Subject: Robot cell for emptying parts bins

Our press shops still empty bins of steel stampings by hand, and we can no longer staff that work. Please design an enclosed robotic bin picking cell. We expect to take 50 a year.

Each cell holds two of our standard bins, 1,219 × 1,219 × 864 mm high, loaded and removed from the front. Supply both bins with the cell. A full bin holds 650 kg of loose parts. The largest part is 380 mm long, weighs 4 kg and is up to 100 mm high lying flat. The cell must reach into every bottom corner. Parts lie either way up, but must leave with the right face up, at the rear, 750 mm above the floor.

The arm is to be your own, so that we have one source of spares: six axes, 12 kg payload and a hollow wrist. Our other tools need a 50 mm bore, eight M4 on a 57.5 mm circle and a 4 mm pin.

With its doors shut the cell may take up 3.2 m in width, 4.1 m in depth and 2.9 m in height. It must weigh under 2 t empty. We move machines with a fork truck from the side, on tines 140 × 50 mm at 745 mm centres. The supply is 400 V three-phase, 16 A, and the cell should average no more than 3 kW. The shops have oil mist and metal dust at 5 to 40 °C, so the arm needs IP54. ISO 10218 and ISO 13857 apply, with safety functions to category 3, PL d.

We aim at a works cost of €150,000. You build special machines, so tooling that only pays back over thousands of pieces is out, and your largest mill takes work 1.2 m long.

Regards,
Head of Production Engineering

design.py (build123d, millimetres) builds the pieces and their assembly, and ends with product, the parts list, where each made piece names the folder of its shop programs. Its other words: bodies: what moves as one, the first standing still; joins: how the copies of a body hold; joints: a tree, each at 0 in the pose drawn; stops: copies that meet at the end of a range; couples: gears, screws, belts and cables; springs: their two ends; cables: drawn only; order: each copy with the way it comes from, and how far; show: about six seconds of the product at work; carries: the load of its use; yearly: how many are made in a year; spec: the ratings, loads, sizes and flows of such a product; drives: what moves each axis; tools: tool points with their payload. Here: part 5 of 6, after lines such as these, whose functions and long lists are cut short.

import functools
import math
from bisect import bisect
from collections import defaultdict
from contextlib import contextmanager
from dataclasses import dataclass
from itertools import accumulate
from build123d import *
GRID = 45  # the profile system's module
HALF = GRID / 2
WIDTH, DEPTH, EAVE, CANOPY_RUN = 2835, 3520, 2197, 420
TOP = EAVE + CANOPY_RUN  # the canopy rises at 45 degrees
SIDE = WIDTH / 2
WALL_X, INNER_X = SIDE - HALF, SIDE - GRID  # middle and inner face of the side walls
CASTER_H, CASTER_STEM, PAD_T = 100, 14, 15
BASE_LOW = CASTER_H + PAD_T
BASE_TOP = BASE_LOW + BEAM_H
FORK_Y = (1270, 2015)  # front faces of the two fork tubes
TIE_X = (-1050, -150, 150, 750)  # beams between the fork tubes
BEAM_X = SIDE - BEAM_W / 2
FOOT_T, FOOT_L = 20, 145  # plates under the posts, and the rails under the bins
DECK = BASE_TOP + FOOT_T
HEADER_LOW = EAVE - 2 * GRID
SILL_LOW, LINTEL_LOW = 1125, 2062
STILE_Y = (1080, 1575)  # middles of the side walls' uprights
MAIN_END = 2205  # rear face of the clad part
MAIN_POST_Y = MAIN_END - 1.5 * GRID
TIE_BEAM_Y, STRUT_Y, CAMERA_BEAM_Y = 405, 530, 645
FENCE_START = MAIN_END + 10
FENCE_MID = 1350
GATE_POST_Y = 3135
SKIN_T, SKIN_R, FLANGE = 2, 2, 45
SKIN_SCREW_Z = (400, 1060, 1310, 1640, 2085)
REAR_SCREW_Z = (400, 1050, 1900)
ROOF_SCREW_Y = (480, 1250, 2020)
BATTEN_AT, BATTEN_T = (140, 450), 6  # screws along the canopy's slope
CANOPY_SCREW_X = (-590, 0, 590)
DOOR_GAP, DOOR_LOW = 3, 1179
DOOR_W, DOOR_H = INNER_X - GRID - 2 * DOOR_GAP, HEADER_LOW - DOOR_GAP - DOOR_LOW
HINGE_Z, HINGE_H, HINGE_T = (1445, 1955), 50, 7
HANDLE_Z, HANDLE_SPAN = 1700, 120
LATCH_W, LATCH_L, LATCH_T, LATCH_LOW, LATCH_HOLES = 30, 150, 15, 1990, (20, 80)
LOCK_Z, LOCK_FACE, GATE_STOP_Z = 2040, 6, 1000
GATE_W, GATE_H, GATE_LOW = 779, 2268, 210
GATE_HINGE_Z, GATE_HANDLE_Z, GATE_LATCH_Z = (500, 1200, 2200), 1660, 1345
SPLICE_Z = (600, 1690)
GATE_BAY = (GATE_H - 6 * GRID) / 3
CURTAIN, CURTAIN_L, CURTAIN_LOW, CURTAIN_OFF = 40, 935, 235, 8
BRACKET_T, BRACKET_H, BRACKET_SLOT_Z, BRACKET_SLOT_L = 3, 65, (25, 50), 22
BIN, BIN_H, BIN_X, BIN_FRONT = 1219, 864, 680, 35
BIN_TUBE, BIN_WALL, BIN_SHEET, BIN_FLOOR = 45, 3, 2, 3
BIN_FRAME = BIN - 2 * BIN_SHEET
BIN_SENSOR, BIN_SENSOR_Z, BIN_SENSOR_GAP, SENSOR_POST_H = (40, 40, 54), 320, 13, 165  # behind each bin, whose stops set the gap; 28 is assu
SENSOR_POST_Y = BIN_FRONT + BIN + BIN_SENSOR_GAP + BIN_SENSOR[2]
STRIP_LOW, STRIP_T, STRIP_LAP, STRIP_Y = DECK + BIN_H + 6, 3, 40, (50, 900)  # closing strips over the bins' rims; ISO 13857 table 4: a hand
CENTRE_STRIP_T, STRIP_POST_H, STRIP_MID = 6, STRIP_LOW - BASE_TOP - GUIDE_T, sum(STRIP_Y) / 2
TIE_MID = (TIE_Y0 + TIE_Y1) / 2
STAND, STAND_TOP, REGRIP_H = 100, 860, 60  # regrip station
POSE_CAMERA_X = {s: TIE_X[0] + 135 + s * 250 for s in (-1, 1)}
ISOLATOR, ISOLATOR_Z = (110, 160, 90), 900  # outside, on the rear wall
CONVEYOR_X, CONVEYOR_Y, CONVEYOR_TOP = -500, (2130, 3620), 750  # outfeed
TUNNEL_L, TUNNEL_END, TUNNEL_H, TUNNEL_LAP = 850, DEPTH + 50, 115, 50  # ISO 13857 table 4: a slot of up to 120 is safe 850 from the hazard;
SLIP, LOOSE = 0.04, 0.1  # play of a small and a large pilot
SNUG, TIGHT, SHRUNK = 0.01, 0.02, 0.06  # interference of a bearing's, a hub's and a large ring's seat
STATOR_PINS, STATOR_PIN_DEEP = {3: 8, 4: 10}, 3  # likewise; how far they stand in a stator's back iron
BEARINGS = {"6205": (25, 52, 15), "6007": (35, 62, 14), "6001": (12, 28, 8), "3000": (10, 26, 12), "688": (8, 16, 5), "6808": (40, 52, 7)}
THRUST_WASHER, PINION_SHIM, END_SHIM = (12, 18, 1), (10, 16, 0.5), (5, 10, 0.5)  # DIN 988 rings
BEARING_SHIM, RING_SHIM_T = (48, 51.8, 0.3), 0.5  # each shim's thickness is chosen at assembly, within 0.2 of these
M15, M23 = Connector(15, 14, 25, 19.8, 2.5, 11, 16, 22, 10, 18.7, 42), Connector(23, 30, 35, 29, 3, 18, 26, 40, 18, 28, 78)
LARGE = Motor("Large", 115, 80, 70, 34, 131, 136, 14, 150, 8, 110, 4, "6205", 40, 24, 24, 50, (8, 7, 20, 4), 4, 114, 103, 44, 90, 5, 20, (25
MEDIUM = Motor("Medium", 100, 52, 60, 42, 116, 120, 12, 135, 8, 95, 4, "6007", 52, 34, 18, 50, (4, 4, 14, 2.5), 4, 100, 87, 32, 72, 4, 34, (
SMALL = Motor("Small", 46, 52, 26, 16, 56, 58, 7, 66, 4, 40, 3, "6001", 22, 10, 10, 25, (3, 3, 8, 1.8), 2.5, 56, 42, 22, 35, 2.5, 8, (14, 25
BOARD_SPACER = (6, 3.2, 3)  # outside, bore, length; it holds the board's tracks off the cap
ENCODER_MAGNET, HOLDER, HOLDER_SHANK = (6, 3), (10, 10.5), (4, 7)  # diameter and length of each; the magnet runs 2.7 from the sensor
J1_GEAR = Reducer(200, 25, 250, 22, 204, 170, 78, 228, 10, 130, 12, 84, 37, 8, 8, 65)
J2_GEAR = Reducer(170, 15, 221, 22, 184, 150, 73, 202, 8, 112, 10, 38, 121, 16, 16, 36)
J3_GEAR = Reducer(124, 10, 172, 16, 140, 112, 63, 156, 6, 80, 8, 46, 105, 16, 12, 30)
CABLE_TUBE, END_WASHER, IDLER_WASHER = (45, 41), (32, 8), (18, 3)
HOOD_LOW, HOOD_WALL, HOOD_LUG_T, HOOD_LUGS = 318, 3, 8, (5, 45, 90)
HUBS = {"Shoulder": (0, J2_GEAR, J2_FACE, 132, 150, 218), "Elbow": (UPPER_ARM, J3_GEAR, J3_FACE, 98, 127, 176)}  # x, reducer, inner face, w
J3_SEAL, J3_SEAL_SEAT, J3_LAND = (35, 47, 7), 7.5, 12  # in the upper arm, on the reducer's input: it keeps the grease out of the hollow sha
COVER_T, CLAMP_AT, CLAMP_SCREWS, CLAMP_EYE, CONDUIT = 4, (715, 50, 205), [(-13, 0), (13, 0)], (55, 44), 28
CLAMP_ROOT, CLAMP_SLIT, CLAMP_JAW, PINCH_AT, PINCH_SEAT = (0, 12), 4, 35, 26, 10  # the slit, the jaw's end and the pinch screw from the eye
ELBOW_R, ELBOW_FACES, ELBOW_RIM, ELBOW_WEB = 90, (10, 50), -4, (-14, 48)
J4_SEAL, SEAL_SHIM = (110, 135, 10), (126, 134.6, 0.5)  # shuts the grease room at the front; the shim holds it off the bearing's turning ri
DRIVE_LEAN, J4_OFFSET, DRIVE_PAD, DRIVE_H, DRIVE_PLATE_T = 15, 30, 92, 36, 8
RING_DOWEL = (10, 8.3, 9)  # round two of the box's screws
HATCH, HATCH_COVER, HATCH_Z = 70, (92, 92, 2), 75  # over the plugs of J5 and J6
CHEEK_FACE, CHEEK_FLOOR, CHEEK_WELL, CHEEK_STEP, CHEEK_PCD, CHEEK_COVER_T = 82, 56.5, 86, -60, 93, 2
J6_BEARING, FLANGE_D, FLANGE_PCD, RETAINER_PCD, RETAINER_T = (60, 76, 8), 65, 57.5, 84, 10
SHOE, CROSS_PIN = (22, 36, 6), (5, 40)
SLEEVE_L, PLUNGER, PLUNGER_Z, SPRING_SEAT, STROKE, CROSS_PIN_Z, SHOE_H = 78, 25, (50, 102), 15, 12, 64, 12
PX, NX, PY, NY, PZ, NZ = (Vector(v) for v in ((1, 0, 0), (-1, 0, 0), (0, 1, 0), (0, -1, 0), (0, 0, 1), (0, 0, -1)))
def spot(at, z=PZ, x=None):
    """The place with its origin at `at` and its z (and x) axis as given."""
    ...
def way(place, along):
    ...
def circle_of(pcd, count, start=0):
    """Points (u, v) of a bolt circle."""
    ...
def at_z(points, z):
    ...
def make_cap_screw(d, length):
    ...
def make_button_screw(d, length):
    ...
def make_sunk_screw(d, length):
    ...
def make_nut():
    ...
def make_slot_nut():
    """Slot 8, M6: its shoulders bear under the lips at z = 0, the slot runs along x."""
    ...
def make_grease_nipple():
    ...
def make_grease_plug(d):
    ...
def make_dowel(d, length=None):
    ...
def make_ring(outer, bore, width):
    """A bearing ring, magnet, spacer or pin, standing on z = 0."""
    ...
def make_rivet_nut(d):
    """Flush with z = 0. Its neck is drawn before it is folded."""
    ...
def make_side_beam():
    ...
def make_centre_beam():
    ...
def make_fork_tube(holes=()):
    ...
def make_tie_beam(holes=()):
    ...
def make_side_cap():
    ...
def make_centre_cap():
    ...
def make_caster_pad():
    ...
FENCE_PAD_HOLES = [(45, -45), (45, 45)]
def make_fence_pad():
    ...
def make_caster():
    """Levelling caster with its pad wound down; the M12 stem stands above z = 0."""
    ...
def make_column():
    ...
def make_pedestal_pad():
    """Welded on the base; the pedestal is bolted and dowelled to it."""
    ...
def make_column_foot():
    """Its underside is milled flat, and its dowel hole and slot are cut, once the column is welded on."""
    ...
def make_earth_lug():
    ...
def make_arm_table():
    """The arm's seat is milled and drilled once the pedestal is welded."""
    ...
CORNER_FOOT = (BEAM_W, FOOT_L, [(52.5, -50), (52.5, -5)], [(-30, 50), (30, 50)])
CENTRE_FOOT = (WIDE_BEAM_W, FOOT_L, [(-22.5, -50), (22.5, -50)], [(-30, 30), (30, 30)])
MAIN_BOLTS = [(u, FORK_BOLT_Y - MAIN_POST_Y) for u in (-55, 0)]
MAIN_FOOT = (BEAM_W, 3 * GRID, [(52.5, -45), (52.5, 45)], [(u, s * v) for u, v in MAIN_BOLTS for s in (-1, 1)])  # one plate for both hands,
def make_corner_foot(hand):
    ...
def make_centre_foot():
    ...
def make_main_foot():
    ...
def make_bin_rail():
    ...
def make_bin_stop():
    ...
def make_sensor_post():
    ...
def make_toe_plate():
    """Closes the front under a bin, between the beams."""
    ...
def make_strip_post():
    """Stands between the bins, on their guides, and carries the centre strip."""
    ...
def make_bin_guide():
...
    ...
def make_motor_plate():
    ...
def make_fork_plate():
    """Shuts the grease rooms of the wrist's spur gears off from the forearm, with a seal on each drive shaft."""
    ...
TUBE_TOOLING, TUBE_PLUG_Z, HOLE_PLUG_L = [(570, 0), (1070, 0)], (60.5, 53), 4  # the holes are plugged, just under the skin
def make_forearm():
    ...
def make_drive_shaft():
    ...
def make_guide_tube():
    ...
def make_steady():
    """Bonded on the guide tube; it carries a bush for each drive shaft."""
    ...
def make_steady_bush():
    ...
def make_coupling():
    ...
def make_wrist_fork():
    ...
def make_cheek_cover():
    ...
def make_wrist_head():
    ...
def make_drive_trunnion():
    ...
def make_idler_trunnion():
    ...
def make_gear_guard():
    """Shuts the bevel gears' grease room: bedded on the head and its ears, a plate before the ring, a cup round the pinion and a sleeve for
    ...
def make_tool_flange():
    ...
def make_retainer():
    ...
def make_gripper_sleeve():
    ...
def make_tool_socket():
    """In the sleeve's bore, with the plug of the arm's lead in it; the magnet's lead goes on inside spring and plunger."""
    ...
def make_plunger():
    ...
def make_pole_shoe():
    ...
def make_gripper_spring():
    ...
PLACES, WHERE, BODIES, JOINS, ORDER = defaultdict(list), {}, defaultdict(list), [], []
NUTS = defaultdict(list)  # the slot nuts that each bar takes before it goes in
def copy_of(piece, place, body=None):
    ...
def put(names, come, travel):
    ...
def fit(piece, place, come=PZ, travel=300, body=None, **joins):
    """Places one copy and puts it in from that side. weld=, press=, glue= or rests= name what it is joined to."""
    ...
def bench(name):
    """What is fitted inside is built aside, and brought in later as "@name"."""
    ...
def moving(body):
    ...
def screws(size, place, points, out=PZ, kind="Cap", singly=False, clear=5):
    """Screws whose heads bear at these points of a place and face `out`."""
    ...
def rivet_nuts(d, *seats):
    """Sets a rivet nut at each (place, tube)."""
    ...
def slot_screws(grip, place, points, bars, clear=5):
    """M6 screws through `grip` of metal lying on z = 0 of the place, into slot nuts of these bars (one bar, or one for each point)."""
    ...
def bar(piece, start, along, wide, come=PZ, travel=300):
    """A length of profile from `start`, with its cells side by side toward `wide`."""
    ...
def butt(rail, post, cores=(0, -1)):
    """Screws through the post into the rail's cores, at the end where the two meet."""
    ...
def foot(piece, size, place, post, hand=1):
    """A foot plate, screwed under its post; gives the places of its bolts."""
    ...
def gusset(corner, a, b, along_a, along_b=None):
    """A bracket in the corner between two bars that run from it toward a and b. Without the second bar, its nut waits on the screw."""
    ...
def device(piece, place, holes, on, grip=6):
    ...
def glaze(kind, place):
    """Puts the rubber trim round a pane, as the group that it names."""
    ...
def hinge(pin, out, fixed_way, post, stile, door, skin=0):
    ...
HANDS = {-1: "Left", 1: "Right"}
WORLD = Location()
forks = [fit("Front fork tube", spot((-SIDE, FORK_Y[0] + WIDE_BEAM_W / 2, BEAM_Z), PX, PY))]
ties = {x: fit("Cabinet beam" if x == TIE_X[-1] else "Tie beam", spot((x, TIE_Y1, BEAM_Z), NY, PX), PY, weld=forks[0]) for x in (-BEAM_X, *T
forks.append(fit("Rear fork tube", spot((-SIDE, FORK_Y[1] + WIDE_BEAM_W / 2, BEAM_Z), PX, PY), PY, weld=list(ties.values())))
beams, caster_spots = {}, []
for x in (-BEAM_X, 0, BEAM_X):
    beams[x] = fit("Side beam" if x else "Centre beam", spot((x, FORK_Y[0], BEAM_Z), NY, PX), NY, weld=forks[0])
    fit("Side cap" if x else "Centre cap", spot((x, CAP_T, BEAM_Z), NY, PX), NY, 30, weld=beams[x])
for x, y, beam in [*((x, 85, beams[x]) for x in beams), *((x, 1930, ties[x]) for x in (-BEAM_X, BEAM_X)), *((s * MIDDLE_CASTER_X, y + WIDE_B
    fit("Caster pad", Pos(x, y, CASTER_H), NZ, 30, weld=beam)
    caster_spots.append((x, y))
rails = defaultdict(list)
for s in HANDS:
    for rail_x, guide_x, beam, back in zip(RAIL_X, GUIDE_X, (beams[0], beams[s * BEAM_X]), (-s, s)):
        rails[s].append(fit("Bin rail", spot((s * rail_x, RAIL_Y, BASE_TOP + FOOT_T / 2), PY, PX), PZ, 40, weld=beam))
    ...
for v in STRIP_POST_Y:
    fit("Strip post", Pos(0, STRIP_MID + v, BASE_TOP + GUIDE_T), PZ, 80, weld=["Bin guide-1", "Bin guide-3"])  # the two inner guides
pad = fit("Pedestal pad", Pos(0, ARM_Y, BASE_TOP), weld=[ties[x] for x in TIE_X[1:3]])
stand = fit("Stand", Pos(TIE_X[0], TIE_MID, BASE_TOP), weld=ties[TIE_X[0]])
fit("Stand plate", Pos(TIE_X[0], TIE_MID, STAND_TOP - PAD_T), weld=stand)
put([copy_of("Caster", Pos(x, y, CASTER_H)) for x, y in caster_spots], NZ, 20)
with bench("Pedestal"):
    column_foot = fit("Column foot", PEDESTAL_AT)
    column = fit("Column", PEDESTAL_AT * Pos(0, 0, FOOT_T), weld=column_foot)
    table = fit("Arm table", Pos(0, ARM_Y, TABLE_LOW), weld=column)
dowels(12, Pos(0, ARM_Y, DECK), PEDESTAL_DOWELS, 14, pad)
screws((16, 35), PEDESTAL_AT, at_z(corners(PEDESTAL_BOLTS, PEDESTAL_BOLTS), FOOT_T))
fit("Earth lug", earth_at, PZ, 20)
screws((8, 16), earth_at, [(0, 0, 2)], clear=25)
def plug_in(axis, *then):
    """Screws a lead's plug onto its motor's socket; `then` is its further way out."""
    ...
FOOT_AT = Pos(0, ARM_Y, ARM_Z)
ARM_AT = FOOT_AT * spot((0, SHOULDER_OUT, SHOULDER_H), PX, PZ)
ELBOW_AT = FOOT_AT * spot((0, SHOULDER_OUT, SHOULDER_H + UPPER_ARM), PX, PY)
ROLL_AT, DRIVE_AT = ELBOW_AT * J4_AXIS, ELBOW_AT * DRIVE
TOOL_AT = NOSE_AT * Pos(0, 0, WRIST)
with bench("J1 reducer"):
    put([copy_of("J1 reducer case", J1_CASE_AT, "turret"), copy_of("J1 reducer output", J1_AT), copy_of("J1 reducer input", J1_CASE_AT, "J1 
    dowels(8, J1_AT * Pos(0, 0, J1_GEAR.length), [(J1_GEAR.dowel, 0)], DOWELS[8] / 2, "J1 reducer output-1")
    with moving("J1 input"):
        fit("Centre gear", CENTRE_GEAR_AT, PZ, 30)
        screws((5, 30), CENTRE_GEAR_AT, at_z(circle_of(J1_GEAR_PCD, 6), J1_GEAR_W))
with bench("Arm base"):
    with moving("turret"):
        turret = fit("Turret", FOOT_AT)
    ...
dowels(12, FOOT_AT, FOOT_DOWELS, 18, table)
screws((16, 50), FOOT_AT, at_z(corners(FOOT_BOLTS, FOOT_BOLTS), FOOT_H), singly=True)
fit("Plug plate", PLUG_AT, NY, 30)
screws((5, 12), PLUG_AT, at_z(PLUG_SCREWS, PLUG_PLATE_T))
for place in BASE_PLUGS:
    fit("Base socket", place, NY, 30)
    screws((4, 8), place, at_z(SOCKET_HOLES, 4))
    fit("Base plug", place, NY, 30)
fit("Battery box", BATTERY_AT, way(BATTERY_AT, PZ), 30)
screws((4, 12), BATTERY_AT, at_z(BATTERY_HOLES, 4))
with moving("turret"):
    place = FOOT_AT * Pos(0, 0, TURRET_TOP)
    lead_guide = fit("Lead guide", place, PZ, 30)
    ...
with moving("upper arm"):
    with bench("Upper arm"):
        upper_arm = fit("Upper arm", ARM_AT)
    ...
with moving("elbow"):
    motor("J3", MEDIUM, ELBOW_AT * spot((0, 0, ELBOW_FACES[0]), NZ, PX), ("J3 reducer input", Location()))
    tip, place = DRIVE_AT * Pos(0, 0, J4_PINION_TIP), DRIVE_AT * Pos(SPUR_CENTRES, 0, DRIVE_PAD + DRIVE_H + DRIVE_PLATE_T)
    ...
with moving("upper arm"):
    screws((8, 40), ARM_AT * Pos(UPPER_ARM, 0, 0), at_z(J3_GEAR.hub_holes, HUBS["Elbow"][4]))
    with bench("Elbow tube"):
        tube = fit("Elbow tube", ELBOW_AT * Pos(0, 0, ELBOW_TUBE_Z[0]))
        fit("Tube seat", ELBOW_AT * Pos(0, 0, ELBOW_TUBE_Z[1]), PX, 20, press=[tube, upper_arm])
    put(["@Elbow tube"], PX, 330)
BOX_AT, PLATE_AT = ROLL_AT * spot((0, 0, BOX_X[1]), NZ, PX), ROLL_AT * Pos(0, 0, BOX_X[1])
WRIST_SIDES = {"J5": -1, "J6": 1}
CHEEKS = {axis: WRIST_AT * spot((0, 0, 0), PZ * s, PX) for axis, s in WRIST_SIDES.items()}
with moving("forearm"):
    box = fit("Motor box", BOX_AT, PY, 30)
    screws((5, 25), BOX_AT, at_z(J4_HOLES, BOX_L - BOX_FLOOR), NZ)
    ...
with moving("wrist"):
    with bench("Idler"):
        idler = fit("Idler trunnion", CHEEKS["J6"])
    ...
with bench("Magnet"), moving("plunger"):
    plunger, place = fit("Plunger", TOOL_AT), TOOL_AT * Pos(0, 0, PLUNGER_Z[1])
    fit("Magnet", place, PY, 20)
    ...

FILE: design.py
with moving("flange"):
    fit("Flange pin", TOOL_AT * Pos(FLANGE_PCD / 2, 0, -5), PY, 10, press=flange)
    with bench("Gripper sleeve"):
        fit("Tool socket", TOOL_AT, NY, 20, glue=fit("Gripper sleeve", TOOL_AT))
    put(["@Gripper sleeve"], PY, 40)
    screws((4, 14), TOOL_AT, at_z(circle_of(FLANGE_PCD, 8, 22.5), 7))
    fit("Gripper spring", TOOL_AT * Pos(0, 0, SPRING_SEAT), PY, 80)
put(["@Magnet"], PY, 40)
fit("Cross pin", TOOL_AT * spot((-CROSS_PIN[1] / 2, 0, CROSS_PIN_Z), PX), PZ, 45, "plunger", press=plunger)

# The leads are pulled through with their crimped contacts only; the plugs' housings go on afterwards. J5's and J6's are reached through the hatch.
for axis in ("J1", "J2", "J3", "J4"):
    plug_in(axis)
for axis in WRIST_SIDES:
    plug_in(axis, PZ * 100)

# Covers.
with moving("forearm"):
    for place in CHEEKS.values():
        fit("Cheek cover", place * Pos(0, 0, CHEEK_FACE), way(place, PZ), 10)
        screws((3, 8), place, at_z(circle_of(CHEEK_PCD, 4), CHEEK_FACE + CHEEK_COVER_T), kind="Button")
    place = BOX_AT * box_top(HATCH_Z)
    fit("Hatch cover", place, PZ, 10)
    screws((4, 10), place, at_z(HATCH_SCREWS, HATCH_COVER[2]), kind="Button")
with moving("elbow"):
    MOTOR_COVER_AT = ELBOW_AT * spot((0, 0, ELBOW_RIM), NZ, PX)
    fit("Elbow motor cover", MOTOR_COVER_AT, NX, 150)
    screws((4, 12), MOTOR_COVER_AT, at_z(MOTOR_COVER_SCREWS, 4))
    fit("Elbow shroud", DRIVE_AT, way(DRIVE_AT, PY), 100)
    screws((5, 12), DRIVE_AT, [(u, DRIVE_SIZE[1] / 2 + 5, DRIVE_PAD + 8) for u in SHROUD_SCREWS], PY)
with moving("upper arm"):
    for hub, (x, gear, inner, well, floor, outer) in HUBS.items():
        fit(f"{hub} cover", ARM_AT * Pos(x, 0, outer), PX, 10)
        screws((5, 12), ARM_AT * Pos(x, 0, outer), at_z(cover_screws(well), COVER_T))
    place = ARM_AT * Pos(*CLAMP_AT)
    with bench("Harness clamp"):  # its pinch screw is tightened once the conduit is through
        fit("Harness clamp", place)
        fit("Nut M4", place * PINCH * spot((0, 0, -PINCH_SEAT), NZ, PY), way(place * PINCH, NZ), 15)
        screws((4, 25), place * PINCH, [(0, 0, PINCH_SEAT)])
    put(["@Harness clamp"], PX, 20)
    screws((5, 20), place, at_z(CLAMP_SCREWS, 10))
with moving("turret"):
    fit("Hood", FOOT_AT, NX, 260)
    screws((5, 16), FOOT_AT * J2_INNER, at_z(HOOD_SCREWS, HOOD_LUG_T))

# Bin sensors, cabinet, regrip station and outfeed.
for s in HANDS:
    place = spot((s * BIN_X, SENSOR_POST_Y, BIN_SENSOR_Z), NY, PX)
    fit("Bin sensor", place, NY, 60)
    screws((6, 16), place, at_z(SWITCH_HOLES, 6), kind="Button", clear=60)
cabinet_at = Pos(TIE_X[-1], TIE_MID, BASE_TOP)
rivet_nuts(8, *((cabinet_at * Pos(u, v, 0), ties[TIE_X[-1]]) for u, v in CABINET_HOLES))
fit("Cabinet", cabinet_at)
screws((8, 25), cabinet_at, at_z(CABINET_HOLES, 6))
regrip_at = Pos(TIE_X[0], TIE_MID, STAND_TOP)
put([copy_of("Regrip actuator", regrip_at), copy_of("Regrip output", regrip_at, "regrip")], PZ, 150)
screws((6, 20), regrip_at, at_z(ACTUATOR_HOLES, 10))
paddle_at = regrip_at * Pos(ACTUATOR_FACE, 0, REGRIP_H)
with moving("regrip"):
    paddle = fit("Regrip paddle", paddle_at, PX, 30)
    fit("Lead sleeve 8", paddle_at * spot((PADDLE_MAGNET, 0, PADDLE_RISE + PADDLE_T), NZ), PZ, 20, press=paddle)
    screws((6, 16), paddle_at, [(PADDLE_T, u, v) for u, v in circle_of(ACTUATOR_PCD, 4, 45)], PX)
    fit("Magnet", paddle_at * Pos(PADDLE_MAGNET, 0, PADDLE_RISE + PADDLE_T), PZ, 60)
    screws((4, 12), paddle_at * Pos(PADDLE_MAGNET, 0, 0), at_z(MAGNET_SCREWS, PADDLE_RISE), NZ)
rivet_nuts(8, *((Pos(x, y, BASE_TOP), forks[1]) for x, y in CONVEYOR_BOLTS))
put([copy_of("Conveyor frame", WORLD), copy_of("Conveyor belt", WORLD), *(copy_of("Conveyor drum", place, body) for body, place in DRUMS.items())], PZ, 100)
screws((8, 25), WORLD, at_z(CONVEYOR_BOLTS, BASE_TOP + 6))
fit("Tunnel", spot((CONVEYOR_X, TUNNEL_Y, CONVEYOR_TOP + TUNNEL_H + SKIN_T), NZ, PX), PZ, 100)
for s, holes in TUNNEL_SCREWS.items():
    screws((6, 12), Pos(s * SKIN_T, 0, 0), holes, PX * s, "Button")

# The clad front part: two side frames, then the beams between them.
corner, main, lintel, roof, locks, armatures = {}, {}, {}, {}, {}, {}
for s, hand in HANDS.items():
    x = s * WALL_X
    with bench(f"{hand} side"):
        sill = bar("Sill", (x, 2 * GRID, SILL_LOW + GRID), PY, PZ)
        stiles = [bar("Wall stile", (x, y, SILL_LOW + 2 * GRID), PZ, PY) for y in STILE_Y]
        lintel[s] = bar("Lintel", (x, 2 * GRID, LINTEL_LOW + GRID), PY, PZ)
        for stile in stiles:
            butt(stile, sill)
            butt(stile, lintel[s])
        put(glaze("Window", spot((x, 2 * GRID + WINDOW_PANE[0] / 2, (SILL_LOW + 2 * GRID + LINTEL_LOW) / 2), PX, PY)), NY, 1000)
        corner[s] = bar("Corner post", (x, GRID, DECK), PZ, PY, NY)
        butt(sill, corner[s])
        butt(lintel[s], corner[s], (1,))
        main[s] = bar("Main post", (x, MAIN_POST_Y, DECK), PZ, PY, PY)
        butt(sill, main[s])
        butt(lintel[s], main[s])
        strut = bar("Canopy strut", (x, STRUT_Y, LINTEL_LOW + 2 * GRID), PZ, PY)
        gusset((x, STRUT_Y + HALF, LINTEL_LOW + 2 * GRID), PY, PZ, lintel[s], strut)
        roof[s] = bar("Roof rail", (x, CANOPY_RUN + SKIN_R, TOP - HALF), PY, PZ)
        butt(strut, roof[s])
        butt(main[s], roof[s])
        device("Side strip", spot((s * INNER_X, STRIP_MID, SILL_LOW + HALF), PX * -s, PY * -s), SIDE_STRIP_HOLES, sill, STRIP_T)
        bolts = foot(f"{hand} corner foot", CORNER_FOOT, Pos(s * BEAM_X, FOOT_L / 2, BASE_TOP), corner[s], s)
        holes = foot("Main foot", MAIN_FOOT, Pos(s * BEAM_X, MAIN_POST_Y, BASE_TOP) * Rot(0, 0, 90 - 90 * s), main[s])
        bolts += [at for at in holes if at.Y > MAIN_POST_Y]
    rivet_nuts(8, *((Pos(at - PZ * FOOT_T), beams[s * BEAM_X] if at.Y < FORK_Y[0] else forks[1]) for at in bolts))
    put([f"@{hand} side"], PZ, 300)
    screws((8, 40), WORLD, bolts, singly=True)
with bench("Centre post"):
    centre = bar("Centre post", (0, HALF, DECK), PZ, PX)
    bolts = foot("Centre foot", CENTRE_FOOT, Pos(0, FOOT_L / 2, BASE_TOP), centre)
rivet_nuts(8, *((Pos(at - PZ * FOOT_T), beams[0]) for at in bolts))
put(["@Centre post"], NY, 300)
screws((8, 40), WORLD, bolts)
header = bar("Header", (-INNER_X, HALF, EAVE - GRID), PX, PZ, NY, 100)
butt(centre, header)
place = Pos(0, STRIP_MID, STRIP_LOW)
fit("Centre strip", place, PZ, 100)
screws((6, 16), place, at_z(CENTRE_STRIP_HOLES, CENTRE_STRIP_T), kind="Button")
tie = bar("Cross beam", (-INNER_X, TIE_BEAM_Y, LINTEL_LOW + HALF), PX, PY, NZ, 100)
camera_beam = bar("Cross beam", (-INNER_X, CAMERA_BEAM_Y, TOP - HALF), PX, PY, PZ, 100)
ridge, rear_ridge = [bar("Ridge beam", (-INNER_X, y, TOP - HALF), PX, PY, PZ, 100) for y in (CANOPY_RUN + HALF, MAIN_POST_Y)]

for s in HANDS:
    butt(header, corner[s], (1,))
    butt(tie, lintel[s])
    for beam in (camera_beam, ridge, rear_ridge):
        butt(beam, roof[s])
    device("Stereo head", spot((s * BIN_X, CAMERA_BEAM_Y + HALF, TOP - GRID), NZ, PX), HEAD_HOLES, camera_beam)
    device("Lamp", spot((s * BIN_X, CAMERA_BEAM_Y - HALF, TOP - GRID), NZ, PX), LAMP_HOLES, camera_beam)
    device("Pose camera", spot((POSE_CAMERA_X[s], MAIN_POST_Y, TOP - GRID), NZ, PX), CAMERA_HOLES, rear_ridge)
    locks[HANDS[s]] = device("Guard lock", spot((s * HALF, GRID, LOCK_Z), PY, PX * s), SWITCH_HOLES, centre)

# Canopy and skins.
BATTENS = {s: spot(on_slope(s * INNER_X, sum(BATTEN_AT) / 2, -BATTEN_T), SLOPE_OUT, PX * (s or 1)) for s in (-1, 0, 1)}
with bench("Canopy"):
    fit("Batten", BATTENS[0])
    for s, holes in zip(HANDS, (BATTEN_HOLES[:2], BATTEN_HOLES[2:])):
        fit("Canopy", Pos(s * INNER_X / 2, 0, 0), SLOPE_OUT, 50)
        screws((6, 8), BATTENS[0], at_z(holes, BATTEN_T + SKIN_T), kind="Button")
        fit("Batten", BATTENS[s], -SLOPE_OUT, 15)
        screws((6, 8), BATTENS[s], at_z(BATTEN_HOLES[:2], BATTEN_T + SKIN_T), kind="Button")
put(["@Canopy"], SLOPE_OUT, 100)
for place, beam in ((spot((0, 0, FASCIA_SCREW_Z), NY, PX), header), (Pos(0, CANOPY_RUN + HALF, TOP), ridge)):
    slot_screws(SKIN_T, place, [(s * INNER_X / 2 + u, 0) for s in HANDS for u in CANOPY_SCREW_X], beam)
for s, hand in HANDS.items():
    x = s * WALL_X
    fit(f"{hand} lower skin", Pos(s * SIDE, 0, 0), PX * s, 100)
    slot_screws(SKIN_T, spot((x, 0, 0), NY, PX), [(0, z) for z in SKIN_SCREW_Z], corner[s])
    fit(f"{hand} upper skin", Pos(s * SIDE, 0, 0), PX * s, 100)
    slot_screws(SKIN_T, spot((x, MAIN_END, 0), PY, NX), [(0, z) for z in (*REAR_SCREW_Z, HEADER_LOW + 2 * GRID)], main[s])
    slot_screws(SKIN_T, Pos(x, 0, TOP), [(0, y) for y in ROOF_SCREW_Y], roof[s])
    screws((6, 8), BATTENS[s], at_z(BATTEN_HOLES[2:], BATTEN_T + SKIN_T), kind="Button")

# The meshed rear part.
KERB_TOP, HEAD_LOW, REAR_Y = BASE_LOW + 2 * GRID, TOP - 3 * GRID, DEPTH - HALF
LOWER_Z, UPPER_Z = KERB_TOP + LOWER_BAY / 2, HEAD_LOW - UPPER_BAY / 2
BAY_Y0, BAY_Y1 = FENCE_START + 2 * GRID, DEPTH - 2 * GRID
fence_post, rear_post = {}, {}
for s, hand in HANDS.items():
    x = s * WALL_X
    with bench(f"{hand} fence"):
        kerb = bar("Fence kerb" if s < 0 else "Gate kerb", (x, BAY_Y0, BASE_LOW + GRID), PY, PZ)
        head = bar("Fence rail", (x, BAY_Y0, TOP - 1.5 * GRID), PY, PZ) if s < 0 else None
        fence_post[s] = bar(f"{hand} fence post", (x, FENCE_START + GRID, BASE_LOW), PZ, PY, NY)
        if s > 0:
            gate_post = bar("Gate post", (x, GATE_POST_Y, KERB_TOP), PZ, PY)
            head = bar("Gate head", (x, BAY_Y0, TOP - 1.5 * GRID), PY, PZ)
            butt(gate_post, kerb)
            butt(gate_post, head)
        start, kind = (BAY_Y0, "side") if s < 0 else (GATE_POST_Y + GRID, "narrow")
        rail = bar("Fence rail" if s < 0 else "Short rail", (x, start, FENCE_MID), PY, PZ, PY)
        butt(rail, fence_post[s] if s < 0 else gate_post)
        butt(kerb, fence_post[s])
        butt(head, fence_post[s])
        for name, z, under in (("Lower", LOWER_Z, kerb), ("Upper", UPPER_Z, rail)):
            fit(f"{name} {kind} mesh", spot((x, (start + BAY_Y1) / 2, z), PX, PY), PY, 1200, rests=under)
        rear_post[s] = bar(f"{hand} rear post", (x, DEPTH - GRID, BASE_LOW), PZ, PY, PY)
        butt(kerb, rear_post[s], (0,))
        butt(rail, rear_post[s])
        butt(head, rear_post[s])
        for y in (BAY_Y0 + 70, BAY_Y1 - 70):
            place = Pos(s * (WALL_X - GRID), y, CASTER_H) * Rot(0, 0, 90 - 90 * s)
            fit("Fence pad", place, NZ, 30)
            slot_screws(PAD_T, place * Pos(0, 0, PAD_T) * Rot(180, 0, 0), FENCE_PAD_HOLES, kerb)
            fit("Caster", place, NZ, 20)
with bench("Fence"):
    rear_kerb = bar("Rear kerb", (-INNER_X, REAR_Y, BASE_LOW + GRID), PX, PZ)
    mullion = bar("Rear mullion", (0, REAR_Y, KERB_TOP), PZ, PX)
    rear_head = bar("Rear head", (-INNER_X, REAR_Y, TOP - 1.5 * GRID), PX, PZ)
    butt(mullion, rear_kerb)
    butt(mullion, rear_head)
    rear_rail = {s: bar("Rear rail", (s * INNER_X, REAR_Y, FENCE_MID), PX * -s, PZ, PY) for s in HANDS}
    device("Tee plate", spot((0, DEPTH, FENCE_MID), PY, NX), TEE_HOLES, [rear_rail[1]] * 2 + [rear_rail[-1]] * 2 + [mullion] * 2)
    for s, hand in HANDS.items():
        for name, z, under in (("Lower", LOWER_Z, rear_kerb), ("Upper", UPPER_Z, rear_rail[s])):
            fit("Outfeed mesh" if (name, s) == ("Lower", -1) else f"{name} rear mesh", spot((s * (INNER_X + 1.5 * GRID) / 2, REAR_Y, z), NY, PX), PX * s, 1400, rests=under)
        put([f"@{hand} fence"], PX * s, 200)
        for beam in (rear_kerb, rear_rail[s], rear_head):
            butt(beam, rear_post[s], (1,))
put(["@Fence"], PY, 300)
slot_screws(6, spot((CONVEYOR_X, DEPTH - GRID, BASE_LOW + GRID), NY, PX), KERB_HOLES, rear_kerb)
for s in HANDS:
    for z in SPLICE_Z:
        device("Splice plate", spot((s * INNER_X, MAIN_END + 5, z), PX * -s, PY), SPLICE_HOLES, [main[s]] * 2 + [fence_post[s]] * 2)
device("Screen", spot((0, DEPTH, 1620), PY, NX), SCREEN_HOLES, mullion)
device("Stop button", spot((0, DEPTH, 1180), PY, NX), STOP_HOLES, mullion)
device("Isolator", spot((0, DEPTH, ISOLATOR_Z), PY, NX), ISOLATOR_HOLES, mullion)
device("Stop button", spot((INNER_X, FENCE_START + HALF, GATE_STOP_Z), NX, PY), STOP_HOLES, fence_post[1])  # for someone inside
GATE_LOCK_AT = spot((INNER_X, FENCE_START + 1.5 * GRID, GATE_LATCH_Z), NX, PY)
locks["gate"] = device("Guard lock", GATE_LOCK_AT, SWITCH_HOLES, fence_post[1])

# Doors and light curtains.
DOOR_Y, HINGE_X, DOOR_TOP = HALF - SKIN_T, INNER_X - DOOR_GAP / 2, DOOR_LOW + DOOR_H
for s, hand in HANDS.items():
    door, near, far = f"{hand.lower()} door", s * (GRID + DOOR_GAP + HALF), s * (INNER_X - DOOR_GAP - HALF)
    with bench(door), moving(door):
        put(glaze("Door", spot(((near + far) / 2, DOOR_Y, DOOR_LOW + DOOR_H / 2), NY, PX)), PZ, 300)
        lower_rail, upper_rail = [bar("Door rail", (near + s * HALF, DOOR_Y, z), PX * s, PZ, come, 30) for z, come in ((DOOR_LOW + HALF, NZ), (DOOR_TOP - HALF, PZ))]
        stiles = []
        for side, x, inward in (("hung", far, PX * -s), ("free", near, PX * s)):
            with bench(f"{door}, {side} stile"):
                stiles.append(bar("Door stile", (x, DOOR_Y, DOOR_LOW), PZ, PX))
                for z, up in ((DOOR_LOW + GRID, PZ), (DOOR_TOP - GRID, NZ)):
                    gusset(Vector(x, DOOR_Y, z) + inward * HALF, up, inward, stiles[-1])
            put([f"@{door}, {side} stile"], -inward, 80)
        hung, free = stiles
        device("Handle", spot((near, -SKIN_T, HANDLE_Z), NY, PX), [(0, -HANDLE_SPAN / 2), (0, HANDLE_SPAN / 2)], free)
        device("Door latch", spot((near, -SKIN_T, LATCH_LOW), NY, PX), [(0, y) for y in LATCH_HOLES], free, LATCH_T)
        device("Door strip", spot(((near + far) / 2, DOOR_Y + HALF, DOOR_LOW + HALF), PY, NX), DOOR_STRIP_HOLES, lower_rail, STRIP_T)
        armatures[hand] = device("Door armature", spot((near, DOOR_Y + HALF, LOCK_Z), PY, PX), SWITCH_HOLES, free, LOCK_FACE + SKIN_T)
    put([f"@{door}"], NY, 100)
    for z in HINGE_Z:
        hinge((s * HINGE_X, -SKIN_T, z), NY, PX * s, corner[s], hung, door, SKIN_T)
    for x, post in ((s * HALF, centre), (s * WALL_X, corner[s])):
        for z in (CURTAIN_LOW - BRACKET_T, CURTAIN_LOW + CURTAIN_L):
            fit("Curtain bracket", Pos(x, 0, z) * Rot(0, 0, 180), NY, 30)
            slot_screws(BRACKET_T, spot((x, 0, z), NY, PX), [(0, BRACKET_SLOT_Z[1])], post)
        stick = Pos(x, -CURTAIN_Y, CURTAIN_LOW)
        fit("Light curtain", stick, NY, 60)
        screws((6, 12), stick, [(0, 0, -BRACKET_T)], NZ, "Button")
        screws((6, 12), stick, [(0, 0, CURTAIN_L + BRACKET_T)], PZ, "Button")
GATE_Y0 = BAY_Y0 + DOOR_GAP
GATE_PIN_Y = GATE_Y0 + GATE_W + DOOR_GAP / 2
with bench("gate"), moving("gate"):
    hung = bar("Gate stile", (WALL_X, GATE_Y0 + GATE_W - HALF, GATE_LOW), PZ, PY)
    levels = [GATE_LOW + k * (GATE_BAY + 2 * GRID) for k in range(4)]
    gate_rails = [bar(piece, (WALL_X, GATE_Y0 + GRID, z + dz), PY, PZ, NY) for piece, z, dz in zip(("Gate rail", "Gate mid rail", "Gate mid rail", "Gate rail"), levels, (HALF, 0, 0, -HALF))]
    for z, under in zip(levels[:3], gate_rails):
        fit("Gate mesh", spot((WALL_X, GATE_Y0 + GATE_W / 2, z + GRID + GATE_BAY / 2), PX, PY), NY, 750, rests=under)
    free = bar("Gate stile", (WALL_X, GATE_Y0 + HALF, GATE_LOW), PZ, NY, NY)
    for rail in gate_rails:
        butt(rail, hung)
        butt(rail, free)
    device("Handle", spot((SIDE, GATE_Y0 + HALF, GATE_HANDLE_Z), PX, PY), [(0, -HANDLE_SPAN / 2), (0, HANDLE_SPAN / 2)], free)
    device("Gate latch", spot((SIDE, GATE_Y0 + HALF - GATE_LATCH_HOLES[0][0], GATE_LATCH_Z), PX, PY), GATE_LATCH_HOLES, free, LATCH_T)
    armatures["gate"] = device("Gate armature", GATE_LOCK_AT * Pos(LOCK_REACH, 0, 0), SWITCH_HOLES, free, LOCK_FACE)
put(["@gate"], PX, 100)
for z in GATE_HINGE_Z:
    hinge((SIDE, GATE_PIN_Y, z), PX, PY, gate_post, hung, "gate")

# Bins: welded frames with screwed panels, slid in on their rails up to the stops.
for s, hand in HANDS.items():
    middle = Pos(s * BIN_X, BIN_FRONT + BIN / 2, DECK)
    sides = [middle * Rot(0, 0, 90 * k) for k in range(4)]
    with bench(f"{hand} bin"):
        posts = [fit("Bin post", sides[0] * Pos(-BIN_CORNER, -BIN_CORNER, 0))]
        low_bars = []
        for k, side in enumerate(sides):
            low_bars.append(fit("Bin bar", side * spot((-BIN_SPAN / 2, -BIN_CORNER, BIN_TUBE / 2), PX, NZ), way(side, NY), 60, weld=posts[k:] + posts[:k == 3]))
            if k < 3:
                posts.append(fit("Bin post", sides[k + 1] * Pos(-BIN_CORNER, -BIN_CORNER, 0), way(side, PX), 60, weld=low_bars[k]))
        joists = [fit("Bin bar", middle * spot((-BIN_SPAN / 2, v, BIN_TUBE / 2), PX, NZ), PZ, 60, weld=low_bars[1::2]) for v in (-BIN_SPAN / 6, BIN_SPAN / 6)]
        fit("Bin floor", middle * Pos(0, 0, BIN_TUBE), PZ, BIN_H, weld=low_bars + joists)
        top_bars = [fit("Bin bar", side * spot((-BIN_SPAN / 2, -BIN_CORNER, BIN_H - BIN_TUBE / 2), PX, NZ), PZ, 60, weld=[posts[k], posts[(k + 1) % 4]]) for k, side in enumerate(sides)]
        for k, side in enumerate(sides):
            place = side * spot((0, -BIN_FRAME / 2, 0), NY, PX)
            tubes = [low_bars[k], top_bars[k]] * 3 + [posts[k]] * 3 + [posts[(k + 1) % 4]] * 3
            rivet_nuts(6, *((place * Pos(u, v, 0), tube) for (u, v), tube in zip(BIN_PANEL_HOLES, tubes)))
            fit("Bin panel", place, way(side, NY), 30)
            screws((6, 16), place, at_z(BIN_PANEL_HOLES, BIN_SHEET), kind="Button")
    put([f"@{hand} bin"], NY, 1350)
    JOINS.extend([floor_bar, rail, "rests"] for floor_bar, rail in zip([low_bars[k] for k in (3, 1)[::s]], rails[s]))


def with_nuts(steps):
    """The steps, in which a bar that has slot nuts comes with them slid in from its end."""
    return [{**step, "steps": with_nuts(step["steps"])} if "group" in step else {**step, "put": [f"@{n} with nuts" if n in NUTS else n for n in step["put"]]} for step in steps]


NUT_GROUPS = [{"group": f"{name} with nuts", "steps": [{"put": [name]}, {"put": nuts, "from": list(way(WHERE[name], PZ)), "travel": BARS[name.rpartition("-")[0]][1] + 20}]} for name, nuts in NUTS.items()]


def copies(piece, shape):
    return [place * shape for place in PLACES[piece]]


if __name__ == "__main__":
    assembly = Compound(children=[
        *copies("Front fork tube", make_fork_tube()),  # Front fork tube
        *copies("Tie beam", make_tie_beam()),  # Tie beam
        *copies("Cabinet beam", make_tie_beam(CABINET_HOLES)),  # Cabinet beam
        *copies("Rear fork tube", make_fork_tube(MAIN_BOLTS)),  # Rear fork tube
        *copies("Side beam", make_side_beam()),  # Side beam
        *copies("Side cap", make_side_cap()),  # Side cap
        *copies("Centre beam", make_centre_beam()),  # Centre beam
        *copies("Centre cap", make_centre_cap()),  # Centre cap
        *copies("Caster pad", make_caster_pad()),  # Caster pad
        *copies("Bin rail", make_bin_rail()),  # Bin rail
        *copies("Bin stop", make_bin_stop()),  # Bin stop
        *copies("Bin guide", make_bin_guide()),  # Bin guide
        *copies("Sensor post", make_sensor_post()),  # Sensor post
        *copies("Toe plate", make_toe_plate()),  # Toe plate
        *copies("Strip post", make_strip_post()),  # Strip post
        *copies("Column foot", make_column_foot()),  # Column foot
        *copies("Column", make_column()),  # Column
        *copies("Arm table", make_arm_table()),  # Arm table
        *copies("Pedestal pad", make_pedestal_pad()),  # Pedestal pad
        *copies("Dowel 4", make_dowel(4)),  # Dowel 4
        *copies("Dowel 6", make_dowel(6)),  # Dowel 6
        *copies("Dowel 8", make_dowel(8)),  # Dowel 8
        *copies("Dowel 12", make_dowel(12)),  # Dowel 12
        *copies("Cap screw M16x35", make_cap_screw(16, 35)),  # Cap screw M16x35
        *copies("Stand", make_stand()),  # Stand
        *copies("Stand plate", make_stand_plate()),  # Stand plate
        *copies("Caster", make_caster()),  # Caster
        *copies("J1 reducer case", make_reducer_case(J1_GEAR)),  # J1 reducer case
        *copies("J1 reducer output", make_reducer_output(J1_GEAR)),  # J1 reducer output
        *copies("J1 reducer input", make_j1_reducer_input()),  # J1 reducer input
        *copies("Centre gear", make_centre_gear()),  # Centre gear
        *copies("Cap screw M5x30", make_cap_screw(5, 30)),  # Cap screw M5x30
        *copies("Turret", make_turret()),  # Turret
        *copies("Grease nipple", make_grease_nipple()),  # Grease nipple
        *copies("Grease plug M6", make_grease_plug(6)),  # Grease plug M6
        *copies("Grease plug M8", make_grease_plug(8)),  # Grease plug M8
        *copies("Seal 45x62x8", make_seal(45, 62, 8)),  # Seal 45x62x8
        *copies("Cap screw M10x40", make_cap_screw(10, 40)),  # Cap screw M10x40
        *copies("Arm base", make_arm_base()),  # Arm base
        *copies("Hole plug", make_ring(TOOLING - LOOSE, 0, HOLE_PLUG_L)),  # Hole plug
        *copies("Cap screw M12x55", make_cap_screw(12, 55)),  # Cap screw M12x55
        *copies("Cable tube", make_cable_tube()),  # Cable tube
        *copies("Cap screw M16x50", make_cap_screw(16, 50)),  # Cap screw M16x50
        *copies("Plug plate", make_plug_plate()),  # Plug plate
        *copies("Cap screw M5x12", make_cap_screw(5, 12)),  # Cap screw M5x12
        *copies("Base socket", make_base_socket()),  # Base socket
        *copies("Base plug", make_base_plug()),  # Base plug
        *copies("Cap screw M4x8", make_cap_screw(4, 8)),  # Cap screw M4x8
        *copies("Battery box", make_battery_box()),  # Battery box
        *copies("Lead guide", make_lead_guide()),  # Lead guide
        *copies("Lead bush", make_lead_bush()),  # Lead bush
        *copies("Large motor shaft", make_motor_shaft(LARGE)),  # Large motor shaft
        *copies("Large rotor", make_rotor(LARGE)),  # Large rotor
        *copies("Large motor cap", make_motor_cap(LARGE)),  # Large motor cap
        *copies("Encoder board", make_encoder_board()),  # Encoder board
        *copies("Board spacer", make_ring(*BOARD_SPACER)),  # Board spacer
        *copies("Cap screw M3x10", make_cap_screw(3, 10)),  # Cap screw M3x10
        *copies("Large motor housing", make_motor_housing(LARGE)),  # Large motor housing
        *copies("Bearing 6205 inner ring", make_race(BEARINGS["6205"], False)),  # Bearing 6205 inner ring
        *copies("Bearing 6205 outer ring", make_race(BEARINGS["6205"], True)),  # Bearing 6205 outer ring
        *copies("Large stator", make_stator(LARGE)),  # Large stator
        *copies("Stator pin 4", make_dowel(4, STATOR_PINS[4])),  # Stator pin 4
        *copies("Large wave washer", make_wave_washer(LARGE)),  # Large wave washer
        *copies("Large motor shield", make_motor_shield(LARGE)),  # Large motor shield
        *copies("Lead sleeve 6", make_lead_sleeve(6)),  # Lead sleeve 6
        *copies("Key 6x6x25", make_key(6, 6, 25, 3.5)),  # Key 6x6x25
        *copies("Key 4x4x20", make_key(4, 4, 20, 2.5)),  # Key 4x4x20
        *copies("Lead sleeve 8", make_lead_sleeve(8)),  # Lead sleeve 8
        *copies("Large brake disc", make_brake_disc(LARGE)),  # Large brake disc
        *copies("Large brake", make_brake(LARGE)),  # Large brake
        *copies("Cap screw M5x50", make_cap_screw(5, 50)),  # Cap screw M5x50
        *copies("Magnet holder", make_magnet_holder()),  # Magnet holder
        *copies("Encoder magnet", make_ring(ENCODER_MAGNET[0], 0, ENCODER_MAGNET[1])),  # Encoder magnet
        *copies("Cap screw M4x25", make_cap_screw(4, 25)),  # Cap screw M4x25
        *copies("Large motor socket", make_motor_socket(M23)),  # Large motor socket
        *copies("Large motor plug", make_motor_plug(M23)),  # Large motor plug
        *copies("Cap screw M3x8", make_cap_screw(3, 8)),  # Cap screw M3x8
        *copies("Motor socket", make_motor_socket(M15)),  # Motor socket
        *copies("Motor plug", make_motor_plug(M15)),  # Motor plug
        *copies("Seal 25x40x7", make_seal(25, 40, 7)),  # Seal 25x40x7
        *copies("Key 8x7x20", make_key(8, 7, 20, 4)),  # Key 8x7x20
        *copies("Turret pinion", make_turret_pinion()),  # Turret pinion
        *copies("Pinion end washer", make_end_washer(END_WASHER, 8)),  # Pinion end washer
        *copies("Sunk screw M8x20", make_sunk_screw(8, 20)),  # Sunk screw M8x20
        *copies("Cap screw M8x25", make_cap_screw(8, 25)),  # Cap screw M8x25
        *copies("Conduit clip", make_conduit_clip()),  # Conduit clip
        *copies("Button screw M6x10", make_button_screw(6, 10)),  # Button screw M6x10
        *copies("J2 reducer case", make_reducer_case(J2_GEAR)),  # J2 reducer case
        *copies("J2 reducer output", make_reducer_output(J2_GEAR)),  # J2 reducer output
        *copies("Cap screw M8x35", make_cap_screw(8, 35)),  # Cap screw M8x35
        *copies("J2 reducer input", make_reducer_input(J2_GEAR, LARGE)),  # J2 reducer input
        *copies("Cap screw M8x50", make_cap_screw(8, 50)),  # Cap screw M8x50
        *copies("Upper arm", make_upper_arm()),  # Upper arm
        *copies("Buffer", make_buffer()),  # Buffer
        *copies("Seal 35x47x7", make_seal(*J3_SEAL)),  # Seal 35x47x7
        *copies("J2 stop plate", make_stop_plate("J2")),  # J2 stop plate
        *copies("J3 stop plate", make_stop_plate("J3")),  # J3 stop plate
        *copies("Cap screw M8x55", make_cap_screw(8, 55)),  # Cap screw M8x55
        *copies("Cap screw M6x45", make_cap_screw(6, 45)),  # Cap screw M6x45
        *copies("Medium motor shaft", make_motor_shaft(MEDIUM)),  # Medium motor shaft
        *copies("Medium rotor", make_rotor(MEDIUM)),  # Medium rotor
        *copies("Medium motor cap", make_motor_cap(MEDIUM)),  # Medium motor cap
        *copies("Ring reader", make_ring_reader()),  # Ring reader
        *copies("Cap screw M3x12", make_cap_screw(3, 12)),  # Cap screw M3x12
        *copies("Medium motor housing", make_motor_housing(MEDIUM)),  # Medium motor housing
        *copies("Bearing 6007 inner ring", make_race(BEARINGS["6007"], False)),  # Bearing 6007 inner ring
        *copies("Bearing 6007 outer ring", make_race(BEARINGS["6007"], True)),  # Bearing 6007 outer ring
        *copies("Medium stator", make_stator(MEDIUM)),  # Medium stator
        *copies("Medium wave washer", make_wave_washer(MEDIUM)),  # Medium wave washer
        *copies("Medium motor shield", make_motor_shield(MEDIUM)),  # Medium motor shield
        *copies("Medium brake disc", make_brake_disc(MEDIUM)),  # Medium brake disc
        *copies("Medium brake", make_brake(MEDIUM)),  # Medium brake
        *copies("Cap screw M4x40", make_cap_screw(4, 40)),  # Cap screw M4x40
        *copies("Code ring", make_code_ring()),  # Code ring
        *copies("Seal 35x52x7", make_seal(35, 52, 7)),  # Seal 35x52x7
        *copies("Key 4x4x14", make_key(4, 4, 14, 2.5)),  # Key 4x4x14
        *copies("J3 reducer input", make_reducer_input(J3_GEAR, MEDIUM)),  # J3 reducer input
        *copies("Elbow tube", make_elbow_tube()),  # Elbow tube
        *copies("Tube seat", make_tube_mouth("Tube seat")),  # Tube seat
        *copies("Tube bush", make_tube_mouth("Tube bush")),  # Tube bush
        *copies("Small motor shaft", make_motor_shaft(SMALL)),  # Small motor shaft
        *copies("Small rotor", make_rotor(SMALL)),  # Small rotor
        *copies("Small motor cap", make_motor_cap(SMALL)),  # Small motor cap
        *copies("Small motor housing", make_motor_housing(SMALL)),  # Small motor housing
        *copies("Bearing 6001 inner ring", make_race(BEARINGS["6001"], False)),  # Bearing 6001 inner ring
        *copies("Bearing 6001 outer ring", make_race(BEARINGS["6001"], True)),  # Bearing 6001 outer ring
        *copies("Small stator", make_stator(SMALL)),  # Small stator
        *copies("Stator pin 3", make_dowel(3, STATOR_PINS[3])),  # Stator pin 3
        *copies("Small wave washer", make_wave_washer(SMALL)),  # Small wave washer
        *copies("Small motor shield", make_motor_shield(SMALL)),  # Small motor shield
        *copies("Lead sleeve 5", make_lead_sleeve(5)),  # Lead sleeve 5

        *copies("Key 2x2x8", make_key(2, 2, 8, 1.2)),  # Key 2x2x8
        *copies("Small brake disc", make_brake_disc(SMALL)),  # Small brake disc
        *copies("Small brake", make_brake(SMALL)),  # Small brake
        *copies("Cap screw M2.5x25", make_cap_screw(2.5, 25)),  # Cap screw M2.5x25
        *copies("Cap screw M2.5x8", make_cap_screw(2.5, 8)),  # Cap screw M2.5x8
        *copies("Seal 12x22x7", make_seal(12, 22, 7)),  # Seal 12x22x7
        *copies("Key 3x3x8", make_key(3, 3, 8, 1.8)),  # Key 3x3x8
        *copies("Spur pinion", make_spur_pinion()),  # Spur pinion
        *copies("Drive housing", make_drive_housing()),  # Drive housing
        *copies("Needle bearing cup", make_needle_bearing_cup()),  # Needle bearing cup
        *copies("Needle bearing needles", make_needle_bearing_needles()),  # Needle bearing needles
        *copies("J4 hypoid pinion", make_hypoid_pinion(J4_SHANK)),  # J4 hypoid pinion
        *copies("Pinion shim", make_shim(PINION_SHIM)),  # Pinion shim
        *copies("Bearing 3000 inner ring", make_race(BEARINGS["3000"], False)),  # Bearing 3000 inner ring
        *copies("Bearing 3000 outer ring", make_race(BEARINGS["3000"], True)),  # Bearing 3000 outer ring
        *copies("Keeper", make_keeper()),  # Keeper
        *copies("Sunk screw M3x10", make_sunk_screw(3, 10)),  # Sunk screw M3x10
        *copies("Spur wheel", make_spur_wheel()),  # Spur wheel
        *copies("Lock nut", make_lock_nut()),  # Lock nut
        *copies("Drive plate", make_drive_plate()),  # Drive plate
        *copies("Cap screw M4x14", make_cap_screw(4, 14)),  # Cap screw M4x14
        *copies("Spindle", make_spindle()),  # Spindle
        *copies("J4 bearing inner ring", make_j4_bearing(False)),  # J4 bearing inner ring
        *copies("J4 bearing outer ring", make_j4_bearing(True)),  # J4 bearing outer ring
        *copies("J4 hypoid ring", make_j4_hypoid_ring()),  # J4 hypoid ring
        *copies("Ring shim", make_ring_shim()),  # Ring shim
        *copies("Seal shim", make_seal_shim()),  # Seal shim
        *copies("Seal 110x135x10", make_seal(*J4_SEAL)),  # Seal 110x135x10
        *copies("Elbow", make_elbow()),  # Elbow
        *copies("J3 reducer case", make_reducer_case(J3_GEAR)),  # J3 reducer case
        *copies("J3 reducer output", make_reducer_output(J3_GEAR)),  # J3 reducer output
        *copies("Cap screw M6x25", make_cap_screw(6, 25)),  # Cap screw M6x25
        *copies("Cap screw M5x25", make_cap_screw(5, 25)),  # Cap screw M5x25
        *copies("Seal 60x80x8", make_seal(60, 80, 8)),  # Seal 60x80x8
        *copies("Motor box", make_motor_box()),  # Motor box
        *copies("Ring dowel", make_ring(RING_DOWEL[0] + SNUG, *RING_DOWEL[1:])),  # Ring dowel
        *copies("Hatch cover", make_hatch_cover()),  # Hatch cover
        *copies("Button screw M4x10", make_button_screw(4, 10)),  # Button screw M4x10
        *copies("Coupling", make_coupling()),  # Coupling
        *copies("Drive shaft", make_drive_shaft()),  # Drive shaft
        *copies("Guide tube", make_guide_tube()),  # Guide tube
        *copies("Steady", make_steady()),  # Steady
        *copies("Steady bush", make_steady_bush()),  # Steady bush
        *copies("Motor plate", make_motor_plate()),  # Motor plate
        *copies("Forearm", make_forearm()),  # Forearm
        *copies("Cap screw M8x30", make_cap_screw(8, 30)),  # Cap screw M8x30
        *copies("Bearing 688 inner ring", make_race(BEARINGS["688"], False)),  # Bearing 688 inner ring
        *copies("Bearing 688 outer ring", make_race(BEARINGS["688"], True)),  # Bearing 688 outer ring
        *copies("Wrist fork", make_wrist_fork()),  # Wrist fork
        *copies("Fork plate", make_fork_plate()),  # Fork plate
        *copies("Bearing shim", make_shim(BEARING_SHIM)),  # Bearing shim
        *copies("Bearing 6808 inner ring", make_race(BEARINGS["6808"], False)),  # Bearing 6808 inner ring
        *copies("Bearing 6808 outer ring", make_race(BEARINGS["6808"], True)),  # Bearing 6808 outer ring
        *copies("J5 hypoid pinion", make_hypoid_pinion(WRIST_SHANK)),  # J5 hypoid pinion
        *copies("J6 hypoid pinion", make_hypoid_pinion(WRIST_SHANK)),  # J6 hypoid pinion
        *copies("Cap screw M8x120", make_cap_screw(8, 120)),  # Cap screw M8x120
        *copies("Idler trunnion", make_idler_trunnion()),  # Idler trunnion
        *copies("Wrist head", make_wrist_head()),  # Wrist head
        *copies("Drive trunnion", make_drive_trunnion()),  # Drive trunnion
        *copies("J5 hypoid ring", make_j5_hypoid_ring()),  # J5 hypoid ring
        *copies("Trunnion dowel", make_ring(4 + SNUG, 0, 40)),  # Trunnion dowel
        *copies("Bevel pinion", make_bevel_pinion()),  # Bevel pinion
        *copies("Thrust washer", make_shim(THRUST_WASHER)),  # Thrust washer
        *copies("Thrust bearing shaft washer", make_ball_thrust(True)),  # Thrust bearing shaft washer
        *copies("Thrust bearing housing washer", make_ball_thrust(False)),  # Thrust bearing housing washer
        *copies("End shim", make_shim(END_SHIM)),  # End shim
        *copies("Key 4x4x12", make_key(4, 4, 12, 2.5)),  # Key 4x4x12
        *copies("J6 hypoid ring", make_j6_hypoid_ring()),  # J6 hypoid ring
        *copies("Idler end washer", make_end_washer(IDLER_WASHER, 4)),  # Idler end washer
        *copies("Sunk screw M4x10", make_sunk_screw(4, 10)),  # Sunk screw M4x10
        *copies("Tool flange", make_tool_flange()),  # Tool flange
        *copies("J6 bearing inner ring", make_race(J6_BEARING, False)),  # J6 bearing inner ring
        *copies("J6 bearing outer ring", make_race(J6_BEARING, True)),  # J6 bearing outer ring
        *copies("Bevel ring", make_bevel_ring()),  # Bevel ring
        *copies("X-ring", make_x_ring()),  # X-ring
        *copies("Retainer", make_retainer()),  # Retainer
        *copies("Cap screw M4x18", make_cap_screw(4, 18)),  # Cap screw M4x18
        *copies("Seal 65x75x6", make_seal(65, 75, 6)),  # Seal 65x75x6
        *copies("Gear guard", make_gear_guard()),  # Gear guard
        *copies("Cap screw M3x16", make_cap_screw(3, 16)),  # Cap screw M3x16
        *copies("Plunger", make_plunger()),  # Plunger
        *copies("Magnet", make_magnet()),  # Magnet
        *copies("Pole shoe", make_pole_shoe()),  # Pole shoe
        *copies("Cap screw M5x14", make_cap_screw(5, 14)),  # Cap screw M5x14
        *copies("Flange pin", make_ring(4, 0, 10)),  # Flange pin
        *copies("Gripper sleeve", make_gripper_sleeve()),  # Gripper sleeve
        *copies("Tool socket", make_tool_socket()),  # Tool socket
        *copies("Gripper spring", make_gripper_spring()),  # Gripper spring
        *copies("Cross pin", make_dowel(*CROSS_PIN)),  # Cross pin
        *copies("Cheek cover", make_cheek_cover()),  # Cheek cover
        *copies("Button screw M3x8", make_button_screw(3, 8)),  # Button screw M3x8
        *copies("Elbow motor cover", make_elbow_motor_cover()),  # Elbow motor cover
        *copies("Cap screw M4x12", make_cap_screw(4, 12)),  # Cap screw M4x12
        *copies("Elbow shroud", make_elbow_shroud()),  # Elbow shroud
        *copies("Shoulder cover", make_hub_cover("Shoulder")),  # Shoulder cover
        *copies("Elbow cover", make_hub_cover("Elbow")),  # Elbow cover
        *copies("Harness clamp", make_harness_clamp()),  # Harness clamp
        *copies("Nut M4", make_nut()),  # Nut M4
        *copies("Cap screw M5x20", make_cap_screw(5, 20)),  # Cap screw M5x20
        *copies("Hood", make_hood()),  # Hood
        *copies("Cap screw M5x16", make_cap_screw(5, 16)),  # Cap screw M5x16
        *copies("Rivet nut M8", make_rivet_nut(8)),  # Rivet nut M8
        *copies("Cabinet", make_cabinet()),  # Cabinet
        *copies("Isolator", make_isolator()),  # Isolator
        *copies("Conveyor frame", make_conveyor_frame()),  # Conveyor frame
        *copies("Conveyor belt", make_conveyor_belt()),  # Conveyor belt
        *copies("Conveyor drum", make_conveyor_drum()),  # Conveyor drum
        *copies("Tunnel", make_tunnel()),  # Tunnel
        *copies("Earth lug", make_earth_lug()),  # Earth lug
        *copies("Cap screw M8x16", make_cap_screw(8, 16)),  # Cap screw M8x16
        *copies("Regrip actuator", make_actuator_case()),  # Regrip actuator
        *copies("Regrip output", make_actuator_output()),  # Regrip output
        *copies("Cap screw M6x20", make_cap_screw(6, 20)),  # Cap screw M6x20
        *copies("Regrip paddle", make_regrip_paddle()),  # Regrip paddle
        *copies("Cap screw M6x16", make_cap_screw(6, 16)),  # Cap screw M6x16
        *copies("Sill", make_bar("Sill")),  # Sill
        *copies("Wall stile", make_bar("Wall stile")),  # Wall stile
        *copies("Lintel", make_bar("Lintel")),  # Lintel
        *copies("Window pane", make_pane("Window")),  # Window pane
        *copies("Window rail trim", make_pane_trim("Window", 0)),  # Window rail trim
        *copies("Window stile trim", make_pane_trim("Window", 1)),  # Window stile trim
        *copies("Corner post", make_bar("Corner post")),  # Corner post
        *copies("Main post", make_bar("Main post")),  # Main post
        *copies("Canopy strut", make_bar("Canopy strut")),  # Canopy strut
        *copies("Gusset", make_gusset()),  # Gusset
        *copies("Slot nut", make_slot_nut()),  # Slot nut
        *copies("Button screw M6x16", make_button_screw(6, 16)),  # Button screw M6x16
        *copies("Roof rail", make_bar("Roof rail")),  # Roof rail
        *copies("Left corner foot", make_corner_foot(-1)),  # Left corner foot
        *copies("Sunk screw M8x40", make_sunk_screw(8, 40)),  # Sunk screw M8x40
        *copies("Main foot", make_main_foot()),  # Main foot
        *copies("Cap screw M8x40", make_cap_screw(8, 40)),  # Cap screw M8x40
        *copies("Right corner foot", make_corner_foot(1)),  # Right corner foot
        *copies("Centre post", make_bar("Centre post")),  # Centre post
        *copies("Centre foot", make_centre_foot()),  # Centre foot
        *copies("Header", make_bar("Header")),  # Header
        *copies("Cross beam", make_bar("Cross beam")),  # Cross beam
        *copies("Ridge beam", make_bar("Ridge beam")),  # Ridge beam
        *copies("Stereo head", make_stereo_head()),  # Stereo head
        *copies("Lamp", make_lamp()),  # Lamp
        *copies("Pose camera", make_pose_camera()),  # Pose camera
        *copies("Guard lock", make_guard_lock()),  # Guard lock
        *copies("Bin sensor", make_bin_sensor()),  # Bin sensor
        *copies("Canopy", make_canopy()),  # Canopy
        *copies("Batten", make_batten()),  # Batten
        *copies("Button screw M6x8", make_button_screw(6, 8)),  # Button screw M6x8
        *copies("Button screw M6x12", make_button_screw(6, 12)),  # Button screw M6x12
        *copies("Left lower skin", make_lower_skin(-1)),  # Left lower skin
        *copies("Left upper skin", make_upper_skin(-1)),  # Left upper skin
        *copies("Right lower skin", make_lower_skin(1)),  # Right lower skin
        *copies("Right upper skin", make_upper_skin(1)),  # Right upper skin
        *copies("Fence kerb", make_bar("Fence kerb")),  # Fence kerb
        *copies("Fence rail", make_bar("Fence rail")),  # Fence rail
        *copies("Left fence post", make_bar("Left fence post")),  # Left fence post
        *copies("Lower side mesh", make_mesh("Lower side mesh")),  # Lower side mesh
        *copies("Upper side mesh", make_mesh("Upper side mesh")),  # Upper side mesh
        *copies("Left rear post", make_bar("Left rear post")),  # Left rear post
        *copies("Fence pad", make_fence_pad()),  # Fence pad
        *copies("Button screw M6x25", make_button_screw(6, 25)),  # Button screw M6x25
        *copies("Gate kerb", make_bar("Gate kerb")),  # Gate kerb
        *copies("Right fence post", make_bar("Right fence post")),  # Right fence post
        *copies("Gate post", make_bar("Gate post")),  # Gate post
        *copies("Gate head", make_bar("Gate head")),  # Gate head
        *copies("Short rail", make_bar("Short rail")),  # Short rail
        *copies("Lower narrow mesh", make_mesh("Lower narrow mesh")),  # Lower narrow mesh
        *copies("Upper narrow mesh", make_mesh("Upper narrow mesh")),  # Upper narrow mesh
        *copies("Right rear post", make_bar("Right rear post")),  # Right rear post
        *copies("Rear kerb", make_bar("Rear kerb")),  # Rear kerb
        *copies("Rear mullion", make_bar("Rear mullion")),  # Rear mullion
        *copies("Rear head", make_bar("Rear head")),  # Rear head
        *copies("Rear rail", make_bar("Rear rail")),  # Rear rail
        *copies("Tee plate", make_tee_plate()),  # Tee plate
        *copies("Lower rear mesh", make_mesh("Lower rear mesh")),  # Lower rear mesh
        *copies("Outfeed mesh", make_mesh("Outfeed mesh")),  # Outfeed mesh
        *copies("Upper rear mesh", make_mesh("Upper rear mesh")),  # Upper rear mesh
        *copies("Splice plate", make_splice_plate()),  # Splice plate
        *copies("Screen", make_screen()),  # Screen
        *copies("Stop button", make_stop_button()),  # Stop button
        *copies("Door pane", make_pane("Door")),  # Door pane
        *copies("Door rail trim", make_pane_trim("Door", 0)),  # Door rail trim
        *copies("Door stile trim", make_pane_trim("Door", 1)),  # Door stile trim
        *copies("Door rail", make_bar("Door rail")),  # Door rail
        *copies("Door stile", make_bar("Door stile")),  # Door stile
        *copies("Handle", make_handle()),  # Handle
        *copies("Door latch", make_door_latch()),  # Door latch
        *copies("Door armature", make_armature(LOCK_FACE + SKIN_T)),  # Door armature
        *copies("Button screw M6x18", make_button_screw(6, 18)),  # Button screw M6x18
        *copies("Hinge frame leaf", make_hinge_leaf(True)),  # Hinge frame leaf
        *copies("Hinge door leaf", make_hinge_leaf(False)),  # Hinge door leaf
        *copies("Button screw M6x20", make_button_screw(6, 20)),  # Button screw M6x20
        *copies("Curtain bracket", make_curtain_bracket()),  # Curtain bracket
        *copies("Centre strip", make_centre_strip()),  # Centre strip
        *copies("Side strip", make_side_strip()),  # Side strip
        *copies("Door strip", make_door_strip()),  # Door strip
        *copies("Button screw M6x14", make_button_screw(6, 14)),  # Button screw M6x14
        *copies("Light curtain", make_light_curtain()),  # Light curtain
        *copies("Gate stile", make_bar("Gate stile")),  # Gate stile
